# Reusable box for 10 ml pipette tips

**Who and why**
- Laboratories buy 10 ml tips loose in bags. They need a lidded, autoclavable box that keeps fifteen upright, clean and ready for the pipette.

**Tips it must take**
- Shank about 15 mm across under the collar. Collar 17 to 18 mm across and up to 20 mm high. Up to 148 mm hangs below it. About 5 g each.
- At least 4 mm between collars, for gloved fingers.
- A pipette pushes on any tip with 30 N.

**Use**
- Shut: 140 mm wide, 115 mm deep and 200 mm high at most. Empty: 150 g at most.
- The lid stays attached, and stays open by itself. With the box held, it takes 3 N at its edge.
- With the lid open, the box stands on a 10° slope, whichever tips are left.
- Shut, the lid holds against a 20 N pull. A gloved thumb opens it with 15 N at most.
- Tips stay in place when the shut box is carried.
- The inside opens for washing without tools. Anything that lifts out needs 5 to 20 N, also after steam, so a sticking tip does not bring it along.
- Tips can be counted with the lid shut. Blue, our colour for 10 ml, must show.

**Environment**
- Steam at 121 °C for 20 minutes, filled and upright. Steam must reach the tips.
- Detergent, 70% ethanol and dilute bleach.
- Dust and drips stay out; no airtight seal is needed.

**Volume, cost and maker**
- 100,000 a year.
- €1.50 a box ex works, without tips, with tooling spread over three years.
- The maker is a plastics moulder. Its presses take moulds up to 320 mm square. Assembly is by hand, 20 seconds a box at most.

## Design

## What fifteen long tips ask for

A tip hangs up to 148 mm below its collar, and the collar stands up to 20 mm above its support. The box is therefore tall and narrow, with a lid that swings out behind it. Three cases set the sizes: a 30 N push on any tip, a light box with its lid open on a 10° slope, and steam, which softens plastic and relaxes anything held under strain.

## Options weighed

| Question | Chosen | Alternative | Why it loses |
|---|---|---|---|
| Grid | 3 rows of 5 | 2 rows of 8 | At the least pitch, 18 + 4 = 22 mm, eight collars span 7 × 22 + 18 = 172 mm; the limit is 140 |
| Grid | 3 rows of 5 | 4 rows of 4 | 66 mm between outer rows, 34 for the edges and 20 for latch and hinge make 120 mm; the limit is 115 |
| Tip deck | 10.5 mm above the tub's rim | Level with the rim | The tub's core grows by 10.5 mm, and fingers have no edge to lift |
| Lid joint | Moulded pins and clips | Film hinge, tub and lid in one shot | Laid flat they take at least 166 mm; with about 80 mm of steel a side, the mould exceeds 320 mm |
| Lid hold | Hooks over beads | Friction fit | It holds only while strained, and steam relaxes it |
| Material | Polypropylene (PP) | Polycarbonate | At 1.2 against 0.9 g/cm³, the same box weighs 171 g; the limit is 150 |

## Room for the tips and for the lid's swing

The pitch is 23 mm along a row and 24.5 mm across. Holes are 15.5 mm, with a 0.6 mm lead-in. From the deck to the floor is 149.9 mm, so the longest tip clears by 1.9 mm. The lid is 35 mm deep and leaves 3 mm over a 20 mm collar at its lowest point, the gate dimple. A tip cannot rise out of its hole.

The lid's swing sets the tub's width. Its front inner edge turns on an 88 mm radius about the pins. The top of a front collar lies 81 mm forward of them and 30.5 mm up, or 86.6 mm away, so it clears by 1.4 mm, or by about 0.7 mm with tip, rack and lid at the worst of their play. At 80 mm wide instead of 83, the lid would touch the collar.

## Carrying the pipette's push

The push runs from collar to deck, ribs, skirt, eight ribs inside the tub, walls and bench. The deck is 1.6 mm thick, with ribs 12.4 mm deep between the holes.

- **Deck ribs:** if two cross ribs carry the middle tip alone, each takes 15 N over 75 mm. 15 × 75 / 4 = 281 N·mm on a section modulus of about 40 mm³ gives 7 MPa.
- **Skirt:** the middle tip of an outer row loads it most, with about 12.3 N from each cross rib. 12.3 N × 27.5 mm on 46 mm³ gives 7.4 MPa.
- **Seats:** a corner tip puts about 15 N on the nearest tub rib, on an end wall. If that rib reached only 1.6 mm in, as the side ribs do, it would keep 0.33 mm² of contact with the rack pushed to the other end of its play. The stress would be 45 MPa, past the cold yield of about 30 MPa, and the rib's top could dent. The four end-wall ribs therefore reach 2.2 mm in, and fade into the wall about 113 mm further down. At worst the skirt still covers their last 1 mm: 0.4 × 1.2 mm and a half-round of 0.57 mm² make 1.05 mm², and 15 / 1.05 gives 14 MPa. A side rib, where the play is 0.4 mm, keeps 0.8 mm², so the same 15 N would give 19 MPa.

## Keeping the open box on its feet

Open at 115°, the lid's 21 g sit about 89 mm behind the box's middle and 175 mm up. The empty box then balances about 15 mm behind the middle and 95 mm up. The foot's rear edge is 36.5 mm back: 21.5 / 95 gives nearly 13°. A lid of 1.5 mm wall would weigh about 31 g and bring this to about 9°, so the lid is 1 mm.

The tub is 1.5 mm. At 2 mm its walls would add 24 g and take the box to 152 g.

## A hinge that does not hang on its clips

Two 3 mm pins stand 6 mm behind the rear wall. On each, two stiff forks with 3.1 mm mouths bear the lid. A clip between them, with a 2.55 mm mouth, only keeps it on.

Open, the forks rest on ledges about 9 mm behind the pins. A 3 N push at the lid's edge makes 3 × 90 / 9 = 30 N there, shared by four forks. The ledges tilt 15°, which drives the pins into the forks' closed ends and away from the clips' mouths.

## A latch with nothing strained in the steam

Tub and lid each have a stiff hook that passes a bead on the other by 0.5 mm. The front walls twist to let them by. Latched, there is 0.15 mm of play, so nothing relaxes. The thumb pushes under the lid's hook and twists it off its bead.

## A rack that stays when a tip sticks

A loose 20 g rack would rise with a sticking tip. A rigid press fit would depend on two mouldings about 118 mm long, and would spread the rim. The rack therefore has play: 0.6 mm a side lengthwise and 0.4 mm crosswise at its seat. A springy tongue in each corner leg presses the end wall by 0.15 mm and clicks under a pip 0.25 mm high. The gap round the skirt, about 180 mm², also lets steam down when every hole is full.

## Three mouldings, one material

At 100,000 a year, one cavity for each piece is enough: a 40-second cycle takes about 1,100 hours. The cost aim rules out metal pins, gaskets and other bought parts, and limits side actions to the lid's two hinge bores.

| Piece | Material | Process | What it asks of the shape |
|---|---|---|---|
| Body | Medical PP, natural | Injection moulding, gate in the middle of the floor | Flow of about 210 mm, 140 times the wall; 1.6° draft; a 1 mm foot ring that lifts the gate off the bench; a window behind the barb, so no slide |
| Rack | Medical PP, blue | Injection moulding, two gates over ribs | Ribs 0.6 of the deck's thickness against sink; draft on skirt and legs; gates sunk in dimples |
| Lid | Medical PP, natural | Injection moulding, gate in the middle of the top | Even 1 mm wall, also round the gate dimple; two side pins for the bores; the same window at the barb |

## Putting it together

1. Press the rack into the body, legs first, until it clicks.
2. Hold the lid 45° open and snap its clips on the pins, one at a time.
3. Work the latch once and shut the lid.

## Against the brief

| Target | Verdict |
|---|---|
| Fifteen tips of the given sizes | Met under the point, by 1.9 mm, and over the collar, by 3 mm. Not shown in the lid's swing: the 0.7 mm leaves out moulding scatter and the thin lid's warp, which are to be worked out before release |
| 4 mm between collars | Met: 5 mm, or 4.5 with both tips leaning together |
| 30 N on any tip | To be tested: denting of the seats with the rack at one end of its play, estimated 19 MPa at most against a yield of about 30, and the deck's sag |
| 140 × 115 × 200 mm shut | Met: 123 × 103.3 × 177 over hook and hinge |
| 150 g | Met: 87 + 20 + 21 = 128 g |
| Lid attached, stays open | Stays open: met, its weight lies well behind the pins. Stays attached: the clips' hold is to be tested |
| 3 N at the open lid's edge | To be tested |
| 10° slope | To be tested; estimated 11.3° at worst, with only the rear row filled |
| 20 N pull; 15 N thumb | To be tested; estimated 23 N and 10 N. The 23 N is for a pull at the lid's middle; at its front edge 23 × 47.5 / 89 = 12 N, a miss. The barbs need a steeper back, with the thumb's force then worked out again; more overlap alone would raise that to about 10 × 20 / 12 = 17 N, over its limit |
| Tips stay in when carried | Met: under 4 mm of lift for a 20 mm collar |
| Washing; 5 to 20 N to lift out | Rack comes out without tools; force to be tested, estimated 10 N new and 6 N after steam |
| Tips countable, blue shows | Natural walls and blue rack serve it; counting to be tested |
| 121 °C, cleaning agents | PP suits them; repeated cycles to be tested |
| Steam in, dust and drips out | A 1.2 mm lip under the lid serves against dust and drips; to be tested. Steam has only the unsealed rim to enter by: vents are not in the model yet, and must be added unless tests show that the rim lets enough through |
| 320 mm moulds | Met: the body needs about 283 × 263 mm |
| 20 seconds' assembly | To be tested; one press for the rack, two clips and the latch |
| €1.50 | Not costed; one material, no bought parts and few side actions serve it |

Trade-offs I accept:
- A 17 mm collar overlaps the flat deck by only 0.15 mm a side. Off centre, it rests partly on the lead-in.
- Standing free, the empty box weighs 1.3 N and tips well before the lid sees 3 N.
- The tongues lose some grip in steam; the pips have to hold the rack then.

design.py (build123d, millimetres) builds the pieces and their assembly, and ends with product, the parts list, where each made piece names the folder of its shop programs. Its other words: bodies: what moves as one, the first standing still; joins: how the copies of a body hold; joints: a tree, each at 0 in the pose drawn; holds_by: the pair that keeps a setting, or hand, or load; stops: copies that meet at the end of a range; followers: pushed along until they touch; order: each copy with the way it comes from, and how far; show: about six seconds of the product at work; comes_out: pulls right out; limbs: a latch, tab or flap that bends as part of its piece; carries: the load of its use; yearly: how many are made in a year; spec: the ratings, loads, sizes and flows of such a product; turn: leaves its place by turning.

FILE: design.py
"""Autoclavable box for fifteen 10 ml pipette tips: body, rack and hinged lid, all moulded in PP."""
from math import atan, degrees, radians, tan

from build123d import *


# Body and lid
LENGTH, WIDTH, HEIGHT = 123, 83, 142  # outside, at the rim on which the lid lands
LID_DEPTH = 35
WALL, FLOOR, LID_WALL = 1.5, 1.6, 1  # a heavy tub and a light lid keep the open box steady
BLEND = 0.35  # in inside corners
CORNER, FLOOR_EDGE, LID_EDGE = 6.5, 0.6, 4
TAPER = 4  # a side, from rim to floor
SLOPE = TAPER / HEIGHT
DRAFT, RIB_DRAFT, LUG_DRAFT, SHUT_OFF = degrees(atan(SLOPE)), 0.5, 1, 3
BAND, BAND_HEIGHT = 0.5, 2  # round the body's rim
MOUTH_INSET = BAND + WALL
LIP, LIP_PLAY, LIP_DRAFT, LID_LEAD = 1.2, 0.3, 8, 0.3  # the lid laps a lip on the rim, so that drips run off outside
FOOT, FOOT_WIDTH, FOOT_EDGE, FOOT_DRAFT = 1, 1.1, 0.5, 10  # the wall runs on as a foot ring, which keeps the gate off the bench
LID_DIMPLE, LID_DIMPLE_DEPTH = 6, 0.5  # sinks the lid's gate

# Ribs in the body: the rack stands on their tops
SEAT = 3.5  # below the rim
SEAT_RIB, SEAT_REACH, END_REACH, SEAT_RUN = 1.2, 1.6, 2.2, 116  # width, reach from the side walls and from the end walls, and run
SEAT_X, SEAT_Y = 39, 26
SEAT_INSET = MOUTH_INSET + SEAT * SLOPE

# Rack
COLUMNS, ROWS, PITCH_X, PITCH_Y = 5, 3, 23, 24.5
HOLE, LEAD_IN = 15.5, 0.6  # no standard: for 10 ml tips that hang 148 at most below a collar 17 to 18 across and up to 20 high
SKIRT, SKIRT_DRAFT, DECK_EDGE = 14, 3, 2
SKIRT_WALL, DECK, GRID_RIB = 1.4, 1.6, 1
GATE_X, GATE, DIMPLE, DIMPLE_DEPTH = 1.5 * PITCH_X, 1.4, 3.5, 0.3  # two gate pips, sunk in the deck
PLAY_X, PLAY_Y = 0.6, 0.4  # a side, at the seat
RACK_LENGTH, RACK_WIDTH = LENGTH - 2 * (SEAT_INSET + PLAY_X), WIDTH - 2 * (SEAT_INSET + PLAY_Y)
RACK_CORNER = CORNER - MOUTH_INSET
LEG, LEG_WIDTH = 10.5, 10
LEG_LEAD, LEG_BEVEL = 0.7, 15  # the legs' ends find the mouth from 1.2 aside

# Detent: a slit frees a springy tongue (2.1 N/mm) in each leg, whose nose follows the end wall and clicks under a pip
SLIT, TONGUE_END = 1.2, 0.6
TONGUE = LEG_WIDTH - RACK_CORNER - SLIT
TONGUE_Y = RACK_WIDTH / 2 - LEG_WIDTH + TONGUE / 2
NOSE_DROP, NOSE_LAND, NOSE_BACK = 8.2, 0.3, 55
NOSE_PRESS = 0.15  # takes up the mouldings' scatter with 0.3 N; when steam has relaxed it, the pips still hold 6 N
NOSE, NOSE_RISE = PLAY_X - NOSE_DROP * SLOPE + NOSE_PRESS, 1 / tan(radians(NOSE_BACK))
PIP, PIP_WIDTH, PIP_LAND, PIP_RAMP, PIP_PLAY = 0.25, 3, 0.4, 1.2, 0.2  # low enough to strip off the core

# Latch: body and lid each have a stiff hook, which snaps over a bead on the other's rim. The spring is the twist of the
# two front walls, 6 N/mm at each barb. A thumb under the lid's hook opens it with 10 N; a pull on the lid needs over 20 N
HOOK_WIDTH, HOOK_X, HOOK_RISE, HOOK_ROOT, HOOK_OUT = 8, 4.4, 5, 10, 2.8
LID_HOOK_ROOT, HOOK_GAP, WINDOW = 5, 1.1, 4.8
HOOK_TOP, HOOK_CHAMFER = 1.4, 0.6  # the thumb's land, and chamfers that guide the hooks past each other
BEAD, BEAD_WIDTH, BEAD_LAND = 0.7, 10, 2.4
OVERLAP, BARB_BACK, BARB_LAND, LATCH_PLAY = 0.5, 48, 0.4, 0.15  # latched, nothing is strained
BACK_RISE = 1 / tan(radians(BARB_BACK))
BARB_TIP, BARB_HEIGHT = BEAD - OVERLAP, BEAD_LAND + LATCH_PLAY + OVERLAP * BACK_RISE

# Hinges: on each of the body's two pins the lid has two stiff forks, which bear and stop it, and a clip, which only keeps it on
OPEN = 115
HINGE_OFFSET = 6  # the pins lie behind the rear wall, level with the rim
HINGE_Y = WIDTH / 2 + HINGE_OFFSET
HINGE_X, PIN, BORE, END_PLAY = 45, 3, 3.25, 0.6
CHEEK, CHEEK_RADIUS, CHEEK_DROP, CHEEK_END = 1.4, 2.8, 28, 4
FORK, FORK_RADIUS, FORK_MOUTH, FORK_RUN = 1.4, 3.4, 3.1, 31
CLIP_WIDTH, CLIP_RADIUS, CLIP_MOUTH, CLIP_ARM, CLIP_GAP, MOUTH_LEAD = 8, 2.8, 2.55, 1.4, 1.2, 65  # each holds 16 N
KNUCKLE = CLIP_WIDTH + 2 * (CLIP_GAP + FORK)
SPAN = KNUCKLE + END_PLAY + CHEEK
# Open, the forks lie on a ledge behind each pin; its tilt drives the pin into their closed ends, and the clip is unloaded
LEDGE_BACK, LEDGE_DROP, LEDGE_WIDTH, LEDGE_TILT = 11.5, 3, 3, 15
LEDGE_REAR = Vector(LEDGE_BACK, -LEDGE_DROP)
LEDGE_FRONT = LEDGE_REAR - Vector(LEDGE_WIDTH, 0).rotate(Axis.Z, LEDGE_TILT)


def front(width=WIDTH):
    """A section through the front edge of an outline so wide: outward from it, and up."""
    return Plane((0, -width / 2, 0), x_dir=(0, -1, 0), z_dir=(-1, 0, 0))


def rear(x=0):
    """A section through the hinge: rearward from the pin's axis, and up from it."""
    return Plane((x, HINGE_Y, 0), x_dir=(0, 1, 0), z_dir=(1, 0, 0))


def outline(inset=0):
    """The outline of the rim, or one inside it."""
    return RectangleRounded(LENGTH - 2 * inset, WIDTH - 2 * inset, CORNER - inset)


def tub(depth, edge, inset=0, over=0):
    """A drafted block that hangs from z = 0; inset: from the rim's outline; over: how far it runs on above the rim."""
    with BuildPart() as block:
        with BuildSketch(Plane.XY.offset(over)):
            Rectangle(LENGTH - 2 * (inset - over * SLOPE), WIDTH - 2 * (inset - over * SLOPE))
        extrude(amount=-depth - over, taper=DRAFT)
        fillet(block.edges().group_by(Axis.Z)[1], CORNER - inset)
        fillet(block.faces().sort_by(Axis.Z)[0].edges(), edge)
    return block.part


def lug(section, width, draft=RIB_DRAFT, widest=0):
    """A section given its width along x, as at z = 0, with sides that are drafted both ways from the height widest."""
    with BuildPart() as part:
        with BuildSketch(Plane.XY.offset(widest)):
            Rectangle(width - 2 * widest * tan(radians(draft)), 2 * WIDTH)
        extrude(amount=LID_DEPTH, both=True, taper=draft)
        extrude(section, amount=2 * width, both=True, mode=Mode.INTERSECT)
    return part.part


def window(root):
    """The tapered opening behind a hook, from its root up to the barb's back: the mould needs no slide for the barb."""
    with BuildSketch(front()) as section:
        Polygon((0, 0), (-WALL, 0), (-WALL, -root), (HOOK_GAP + root * SLOPE / 2, -root), (HOOK_GAP, 0),
                (HOOK_GAP, BARB_HEIGHT - (HOOK_GAP - BARB_TIP) * BACK_RISE), (BARB_TIP, BARB_HEIGHT), align=None)
    return lug(section.sketch, WINDOW, SHUT_OFF, -root)


def latch(root, sunk):
    """The hook and the bead of one half, side by side; root: how far the hook runs down the front wall; sunk: how far into it."""
    with BuildSketch(front()) as tab:
        Polygon((-sunk, 0), (-sunk, -root), (HOOK_OUT - root * SLOPE / 2, -root), (HOOK_OUT, 0),
                (HOOK_OUT - HOOK_RISE * SLOPE / 2, HOOK_RISE), (HOOK_GAP, HOOK_RISE), (HOOK_GAP, 0), align=None)
        fillet(tab.vertices().sort_by_distance((HOOK_GAP, 0, 0))[0], BLEND)
    with BuildSketch(front()) as barb, Locations((BARB_TIP, HOOK_RISE)):
        Rectangle(HOOK_GAP, HOOK_RISE - HOOK_GAP, align=(Align.MIN, Align.MAX))
    with BuildPart() as hook:
        add(lug(tab.sketch, HOOK_WIDTH))
        chamfer(hook.faces().sort_by(Axis.Z)[-1].edges().filter_by(Axis.Y), HOOK_CHAMFER)
        add(lug(barb.sketch, WINDOW, SHUT_OFF))
        add(window(root), mode=Mode.SUBTRACT)
        with BuildSketch(front()):  # lead-in
            Polygon((BARB_TIP, BARB_HEIGHT + BARB_LAND), (HOOK_OUT - HOOK_TOP, HOOK_RISE), (BARB_TIP, HOOK_RISE), align=None)
        extrude(amount=HOOK_WIDTH, both=True, mode=Mode.SUBTRACT)
    with BuildSketch(front()) as bead:
        Polygon((-sunk, 0), (-sunk, -BEAD_LAND - (BEAD + sunk) * BACK_RISE), (BEAD, -BEAD_LAND), (BEAD, 0), align=None)
    return [Pos(HOOK_X, 0) * hook.part, Pos(-HOOK_X, 0) * lug(bead.sketch, BEAD_WIDTH)]


def make_body():
    """Origin: the middle of the rim."""
    root, down = -HINGE_OFFSET - WALL, Vector(0, -WALL)
    foot_inset, rise = BAND + TAPER + FOOT_WIDTH, PIP * NOSE_RISE
    with BuildPart() as room:
        add(tub(HEIGHT - FOOT - FLOOR, FLOOR_EDGE, MOUTH_INSET, over=LIP))
        with BuildSketch(Plane.XY.offset(-SEAT)):  # eight ribs, which run out into the walls
            with GridLocations(2 * SEAT_X, WIDTH - 2 * SEAT_INSET, 2, 2):
                SlotOverall(2 * SEAT_REACH, SEAT_RIB, rotation=90)
            with GridLocations(LENGTH - 2 * SEAT_INSET, 2 * SEAT_Y, 2, 2):
                SlotOverall(2 * END_REACH, SEAT_RIB)
        extrude(amount=-SEAT_RUN, taper=-RIB_DRAFT, mode=Mode.SUBTRACT)
    with BuildSketch(front(LENGTH)) as pip, Locations((-SEAT_INSET - NOSE_DROP * SLOPE, PIP_PLAY - SEAT - NOSE_DROP)):
        Polygon((PIP, -rise), (PIP, rise + PIP_LAND + 2 * PIP_RAMP), (-PIP, rise + PIP_LAND), (-PIP, rise), align=None)
    with BuildSketch(rear()) as cheek:
        Circle(CHEEK_RADIUS)
        Polygon((root, 0), (root, -CHEEK_DROP), LEDGE_REAR - Vector(0, CHEEK_END), LEDGE_REAR, LEDGE_FRONT, (CHEEK_RADIUS, 0), align=None)
    with BuildPart() as body:
        add(tub(HEIGHT, FOOT_EDGE, BAND))
        with BuildSketch():  # band
            outline()
        extrude(amount=-BAND_HEIGHT, taper=DRAFT)
        with BuildSketch():  # lip
            outline(LID_WALL + LIP_PLAY)
        extrude(amount=LIP, taper=LIP_DRAFT)
        add(room.part, mode=Mode.SUBTRACT)
        with BuildSketch(Plane.XY.offset(-HEIGHT)):  # inside the foot ring
            RectangleRounded(LENGTH - 2 * foot_inset, WIDTH - 2 * foot_inset, CORNER - BAND - FOOT_WIDTH)
        extrude(amount=FOOT, taper=FOOT_DRAFT, mode=Mode.SUBTRACT)
        with PolarLocations(0, 2, 90), GridLocations(2 * TONGUE_Y, 0, 2, 1):
            add(lug(pip.sketch, PIP_WIDTH, widest=-SEAT - LEG))
        add(latch(HOOK_ROOT, BAND + LID_WALL / 2))
        with GridLocations(2 * HINGE_X, 0, 2, 1), GridLocations(SPAN, 0, 2, 1):
            add(lug(cheek.sketch, CHEEK))
        with BuildSketch(rear(-HINGE_X), rear(HINGE_X)):  # pin and ledge
            Circle(PIN / 2)
            Polygon(LEDGE_FRONT, LEDGE_FRONT + down, LEDGE_REAR + down, LEDGE_REAR, align=None)
        extrude(amount=SPAN / 2, both=True)
    return body.part


def eye(radius, mouth):
    """The section of a fork's or the clip's head, with its mouth and the mouth's lead-in."""
    flare = radius - PIN / 2
    with BuildSketch() as section:
        Circle(radius)
        with Locations((0, -radius)):
            Rectangle(mouth, radius, align=(Align.CENTER, Align.MIN), mode=Mode.SUBTRACT)
            Trapezoid(mouth + 2 * flare / tan(radians(MOUTH_LEAD)), flare, MOUTH_LEAD, align=(Align.CENTER, Align.MIN), mode=Mode.SUBTRACT)
    return section.sketch


def make_lid():
    """Origin: the middle of the rim."""
    root = -HINGE_OFFSET - LID_WALL / 2
    heel = [point.rotate(Axis.Z, OPEN) for point in (Vector(0, -FORK_RADIUS), LEDGE_FRONT, LEDGE_REAR)]
    with BuildSketch(rear()) as fork:
        add(eye(FORK_RADIUS, FORK_MOUTH))
        Polygon((root, 0), (0, 0), *heel, (root - FORK_RUN * SLOPE, FORK_RUN), align=None)
    with BuildSketch(rear()) as clip:
        add(eye(CLIP_RADIUS, CLIP_MOUTH))
        Rectangle(-root, CLIP_ARM, align=(Align.MAX, Align.MIN))
    with BuildPart() as knuckle:
        add(lug(clip.sketch, CLIP_WIDTH))
        with GridLocations(KNUCKLE - FORK, 0, 2, 1):
            add(lug(fork.sketch, FORK))
        with BuildSketch(rear()):
            Circle(BORE / 2)
        extrude(amount=KNUCKLE, both=True, mode=Mode.SUBTRACT)
    with BuildPart() as lid:
        with Locations(Rot(Y=180)):
            add(tub(LID_DEPTH, LID_EDGE))
            add(tub(LID_DEPTH - LID_WALL, LID_EDGE - LID_WALL, LID_WALL), mode=Mode.SUBTRACT)
        with BuildSketch():  # lead-in over the lip
            outline(LID_WALL - LID_LEAD)
        extrude(amount=LID_WALL, taper=30, mode=Mode.SUBTRACT)
        with Locations((0, 0, LID_DEPTH - LID_WALL)):  # gate dimple, with the wall kept even under it
            Cone(LID_DIMPLE / 2, LID_DIMPLE / 2 + 2 * LID_WALL, 2 * LID_DIMPLE_DEPTH)
        with Locations((0, 0, LID_DEPTH)):
            Cone(LID_DIMPLE / 2 - LID_WALL, LID_DIMPLE / 2 + LID_WALL, 2 * LID_DIMPLE_DEPTH, mode=Mode.SUBTRACT)
        with Locations(Rot(Y=180)):
            add(latch(LID_HOOK_ROOT, LID_WALL / 2))
        with GridLocations(2 * HINGE_X, 0, 2, 1):
            add(knuckle.part)
    return lid.part


def tray(inset=0, deck=0):
    """The outside of the rack's skirt and deck; with an inset, the room under them."""
    with BuildPart() as block:
        with BuildSketch():
            RectangleRounded(RACK_LENGTH - 2 * inset, RACK_WIDTH - 2 * inset, RACK_CORNER - inset)
        extrude(amount=SKIRT - deck, taper=SKIRT_DRAFT)
        fillet(block.faces().sort_by(Axis.Z)[-1].edges(), DECK_EDGE - inset)
    return block.part


def make_rack():
    """Origin: the middle of the skirt's lower edge."""
    lean = NOSE_DROP * tan(radians(RIB_DRAFT))
    with BuildPart() as cells:
        add(tray(SKIRT_WALL, DECK))
        with BuildSketch(Plane.XY.offset(SKIRT - DECK)):  # ribs, which give each tip a cell
            with GridLocations(PITCH_X, 0, COLUMNS - 1, 1):
                Rectangle(GRID_RIB, WIDTH)
            with GridLocations(0, PITCH_Y, 1, ROWS - 1):
                Rectangle(LENGTH, GRID_RIB)
        extrude(amount=-SKIRT, taper=RIB_DRAFT, mode=Mode.SUBTRACT)
    with BuildPart() as legs:
        with BuildSketch():
            RectangleRounded(RACK_LENGTH, RACK_WIDTH, RACK_CORNER)
            offset(amount=-SKIRT_WALL, mode=Mode.SUBTRACT)
            Rectangle(RACK_LENGTH - 2 * LEG_WIDTH, WIDTH, mode=Mode.SUBTRACT)
            Rectangle(LENGTH, RACK_WIDTH - 2 * RACK_CORNER, mode=Mode.SUBTRACT)
        extrude(amount=-LEG, taper=LUG_DRAFT)
        with BuildSketch(Plane.XY.offset(-LEG)):  # lead-in
            RectangleRounded(RACK_LENGTH - 2 * LEG_LEAD, RACK_WIDTH - 2 * LEG_LEAD, RACK_CORNER - LEG_LEAD)
        extrude(amount=LEG, taper=-LEG_BEVEL, mode=Mode.INTERSECT)
    with BuildSketch(front(RACK_LENGTH)) as tongue:
        Polygon((0, 0), (-SKIRT_WALL, 0), (-LEG_LEAD - TONGUE_END, -LEG), (-LEG_LEAD, -LEG), (NOSE, -NOSE_DROP - NOSE_LAND),
                (NOSE, -NOSE_DROP), (lean, (NOSE - lean) * NOSE_RISE - NOSE_DROP), align=None)
    with BuildPart() as rack:
        add(tray())
        add(cells.part, mode=Mode.SUBTRACT)
        fillet(rack.edges().filter_by(lambda edge: edge.is_interior), BLEND)
        with Locations((0, 0, SKIRT)), GridLocations(PITCH_X, PITCH_Y, COLUMNS, ROWS):
            CounterSinkHole(HOLE / 2, HOLE / 2 + LEAD_IN, SKIRT, 90)
        with BuildSketch(Plane.XY.offset(SKIRT)):  # gate dimples
            with GridLocations(2 * GATE_X, 0, 2, 1):
                Circle(DIMPLE / 2)
                Circle(GATE / 2, mode=Mode.SUBTRACT)
        extrude(amount=-DIMPLE_DEPTH, mode=Mode.SUBTRACT)
        add(legs.part)
        with PolarLocations(0, 2, 90), GridLocations(2 * TONGUE_Y, 0, 2, 1):
            add(lug(tongue.sketch, TONGUE, SHUT_OFF))
    return rack.part


RIM, SEATED = Location((0, 0, HEIGHT)), Location((0, 0, HEIGHT - SEAT))
OPENED = RIM * Location((0, HINGE_Y, 0), (-OPEN, 0, 0)) * Location((0, -HINGE_Y, 0))

if __name__ == "__main__":
    assembly = Compound(children=[
        RIM * make_body(),  # Body-1
        SEATED * make_rack(),  # Rack-1
        OPENED * make_lid(),  # Lid-1
    ])


def tongue_limb(name, x, y):
    """A tongue of the rack, which bends inward from the skirt's edge. x, y: the signs of its corner."""
    root = Vector(x * (RACK_LENGTH - SKIRT_WALL) / 2, y * TONGUE_Y, -0.1)
    half = Vector(SKIRT_WALL, (TONGUE + SLIT) / 2)
    return {"name": name, "of": "Rack-1", "box": [list(root - half - Vector(0, 0, LEG)), list(root + half)],
            "at": list(root + SEATED.position), "axis": [0, x, 0], "range": [0, 3.5]}


TONGUES = {f"tongue {n}": corner for n, corner in enumerate([(-1, -1), (1, -1), (1, 1), (-1, 1)], 1)}
HINGE = {"at": [0, HINGE_Y, HEIGHT], "axis": [1, 0, 0]}
THUMB = OPENED * Pos(-HOOK_X, -WIDTH / 2 - HOOK_OUT + HOOK_TOP / 2, -HOOK_RISE)
LID_ACT = {"joint": "lid", "grip": "Lid-1", "at": list(THUMB.position), "hold": "Body-1",
           "by": [["Lid-1", "Body-1"]], "source": "worked"}
RACK_ACT = {"joint": "rack", "grip": "Rack-1", "at": [RACK_LENGTH / 2, 0, HEIGHT + SKIRT / 2 - SEAT], "hold": "Body-1",
            "by": [[name, "Body-1"] for name in TONGUES], "source": "worked"}
TIP_ACT = {"mate": "10 ml pipette tip", "hold": "Body-1", "source": "usual for such tips, not measured"}

product = {
    "name": "10 ml pipette tip box, 15 holes",
    "yearly": 100000,
    "pieces": {
        "Body": {"folder": "body", "material": "PP medical", "finish": "clear"},
        "Rack": {"folder": "rack", "material": "PP medical", "finish": "#74bde6 plastic"},
        "Lid": {"folder": "lid", "material": "PP medical", "finish": "clear"},
    },
    "bodies": {"body": ["Body-1"], "lid": ["Lid-1"], "rack": ["Rack-1"]},
    "joins": [
        ["Lid-1", "Body-1", "snap"],  # the clips snap on the pins and still turn on them; the hooks snap on the beads
        ["Rack-1", "Body-1", "snap"],  # a detent with ramps both ways, meant to let go at about 10 N
    ],
    "joints": [
        {"name": "lid", "type": "hinge", "on": "body", "moves": "lid", **HINGE, "range": [0, OPEN], "holds_by": "hand"},
        {"name": "rack", "type": "slide", "on": "body", "moves": "rack", "at": [0, 0, HEIGHT], "axis": [0, 0, 1],
         "range": [0, 20], "comes_out": True, "holds_by": ["tongue 1", "Body-1"]},
    ],
    "stops": [
        {"joint": "lid", "at": 0, "between": ["Lid-1", "Body-1"]},
        {"joint": "lid", "at": OPEN, "between": ["Lid-1", "Body-1"]},
        {"joint": "rack", "at": 0, "between": ["Rack-1", "Body-1"]},
    ],
    "limbs": [tongue_limb(name, *corner) for name, corner in TONGUES.items()],
    "followers": [{"joint": name, "between": [name, "Body-1"], "toward": -1} for name in TONGUES],
    "order": [
        {"put": ["Body-1"]},
        {"put": ["Rack-1"], "from": [0, 0, 1], "travel": 20},
        {"put": ["Lid-1"], "turn": {**HINGE, "angle": OPEN - 45}, "from": [0, 1, 1], "travel": 20},
    ],
    "show": [
        {"move": {"lid": OPEN - 4}, "seconds": 1.4},
        {"move": {"lid": OPEN}, "seconds": 0.8},
        {"move": {"lid": 0}, "seconds": 1.8},
        {"move": {"rack": 20}, "seconds": 1},
        {"move": {"rack": 0}, "seconds": 1},
    ],
    "carries": [{"on": ["Rack-1"], "newtons": 30}],  # a pipette pressed into a tip
    "spec": {
        "grams": 128,
        "mates": [],  # the holes take 10 ml tips, whose sizes are their makers' own
        "wetted": ["Body-1", "Rack-1", "Lid-1"],  # only by steam and cleaning; the sample touches none of them
        "meets": ["water", "ethanol", "bleach", "autoclave"],
        "range_c": [0, 121],
        "loads": [{"on": "Rack-1", "newtons": 30, "way": [0, 0, -1], "at": [HOLE / 2 + 1, 0, HEIGHT - SEAT + SKIRT]}],
        "acts": [
            {"act": "unlatch and open lid", **LID_ACT, "from": OPEN, "to": 0,
             "curve": [[OPEN, 0.1], [114.9, 0.1], [114.4, 10], [114.3, 2], [112.8, 2], [112.7, -2], [112.3, 0.1], [52, 0], [0, -0.1]]},
            {"act": "load tip", **TIP_ACT, "by": ["weight"], "curve": [[0, -0.05], [130, -0.05]]},
            {"act": "tip on", **TIP_ACT, "by": ["the pipette's cone in the tip's collar"], "curve": [[0, 0], [3, 10], [4, 25]]},
            {"act": "withdraw tip", **TIP_ACT, "by": ["weight"], "curve": [[0, 0.05], [150, 0.05]]},
            {"act": "close and latch lid", **LID_ACT, "from": 0, "to": OPEN,
             "curve": [[0, 0.1], [52, 0], [112.3, -0.1], [112.8, 6], [112.9, 2], [114.6, 2], [114.7, -3.5], [OPEN, -0.1]]},
            {"act": "pull rack out", **RACK_ACT, "from": 0, "to": 20,
             "curve": [[0, 0.6], [0.2, 0.6], [0.4, 10], [0.5, 1.2], [1.1, 1.2], [2.4, 0.4], [6, 0.2], [20, 0.2]]},
            {"act": "press rack in", **RACK_ACT, "from": 20, "to": 0,
             "curve": [[20, -0.2], [6, -0.2], [2.4, 0.1], [1.1, 1.7], [0.5, 0.8], [0.3, -2], [0, 0.2]]},
            {"act": "lift", "mate": "tip box", "grip": "Body-1", "at": [0, BAND - WIDTH / 2 + 20 * SLOPE, HEIGHT - 20],
             "by": ["weight"], "curve": [[0, 1.3], [100, 1.3]], "source": "worked"},
        ],
    },
}
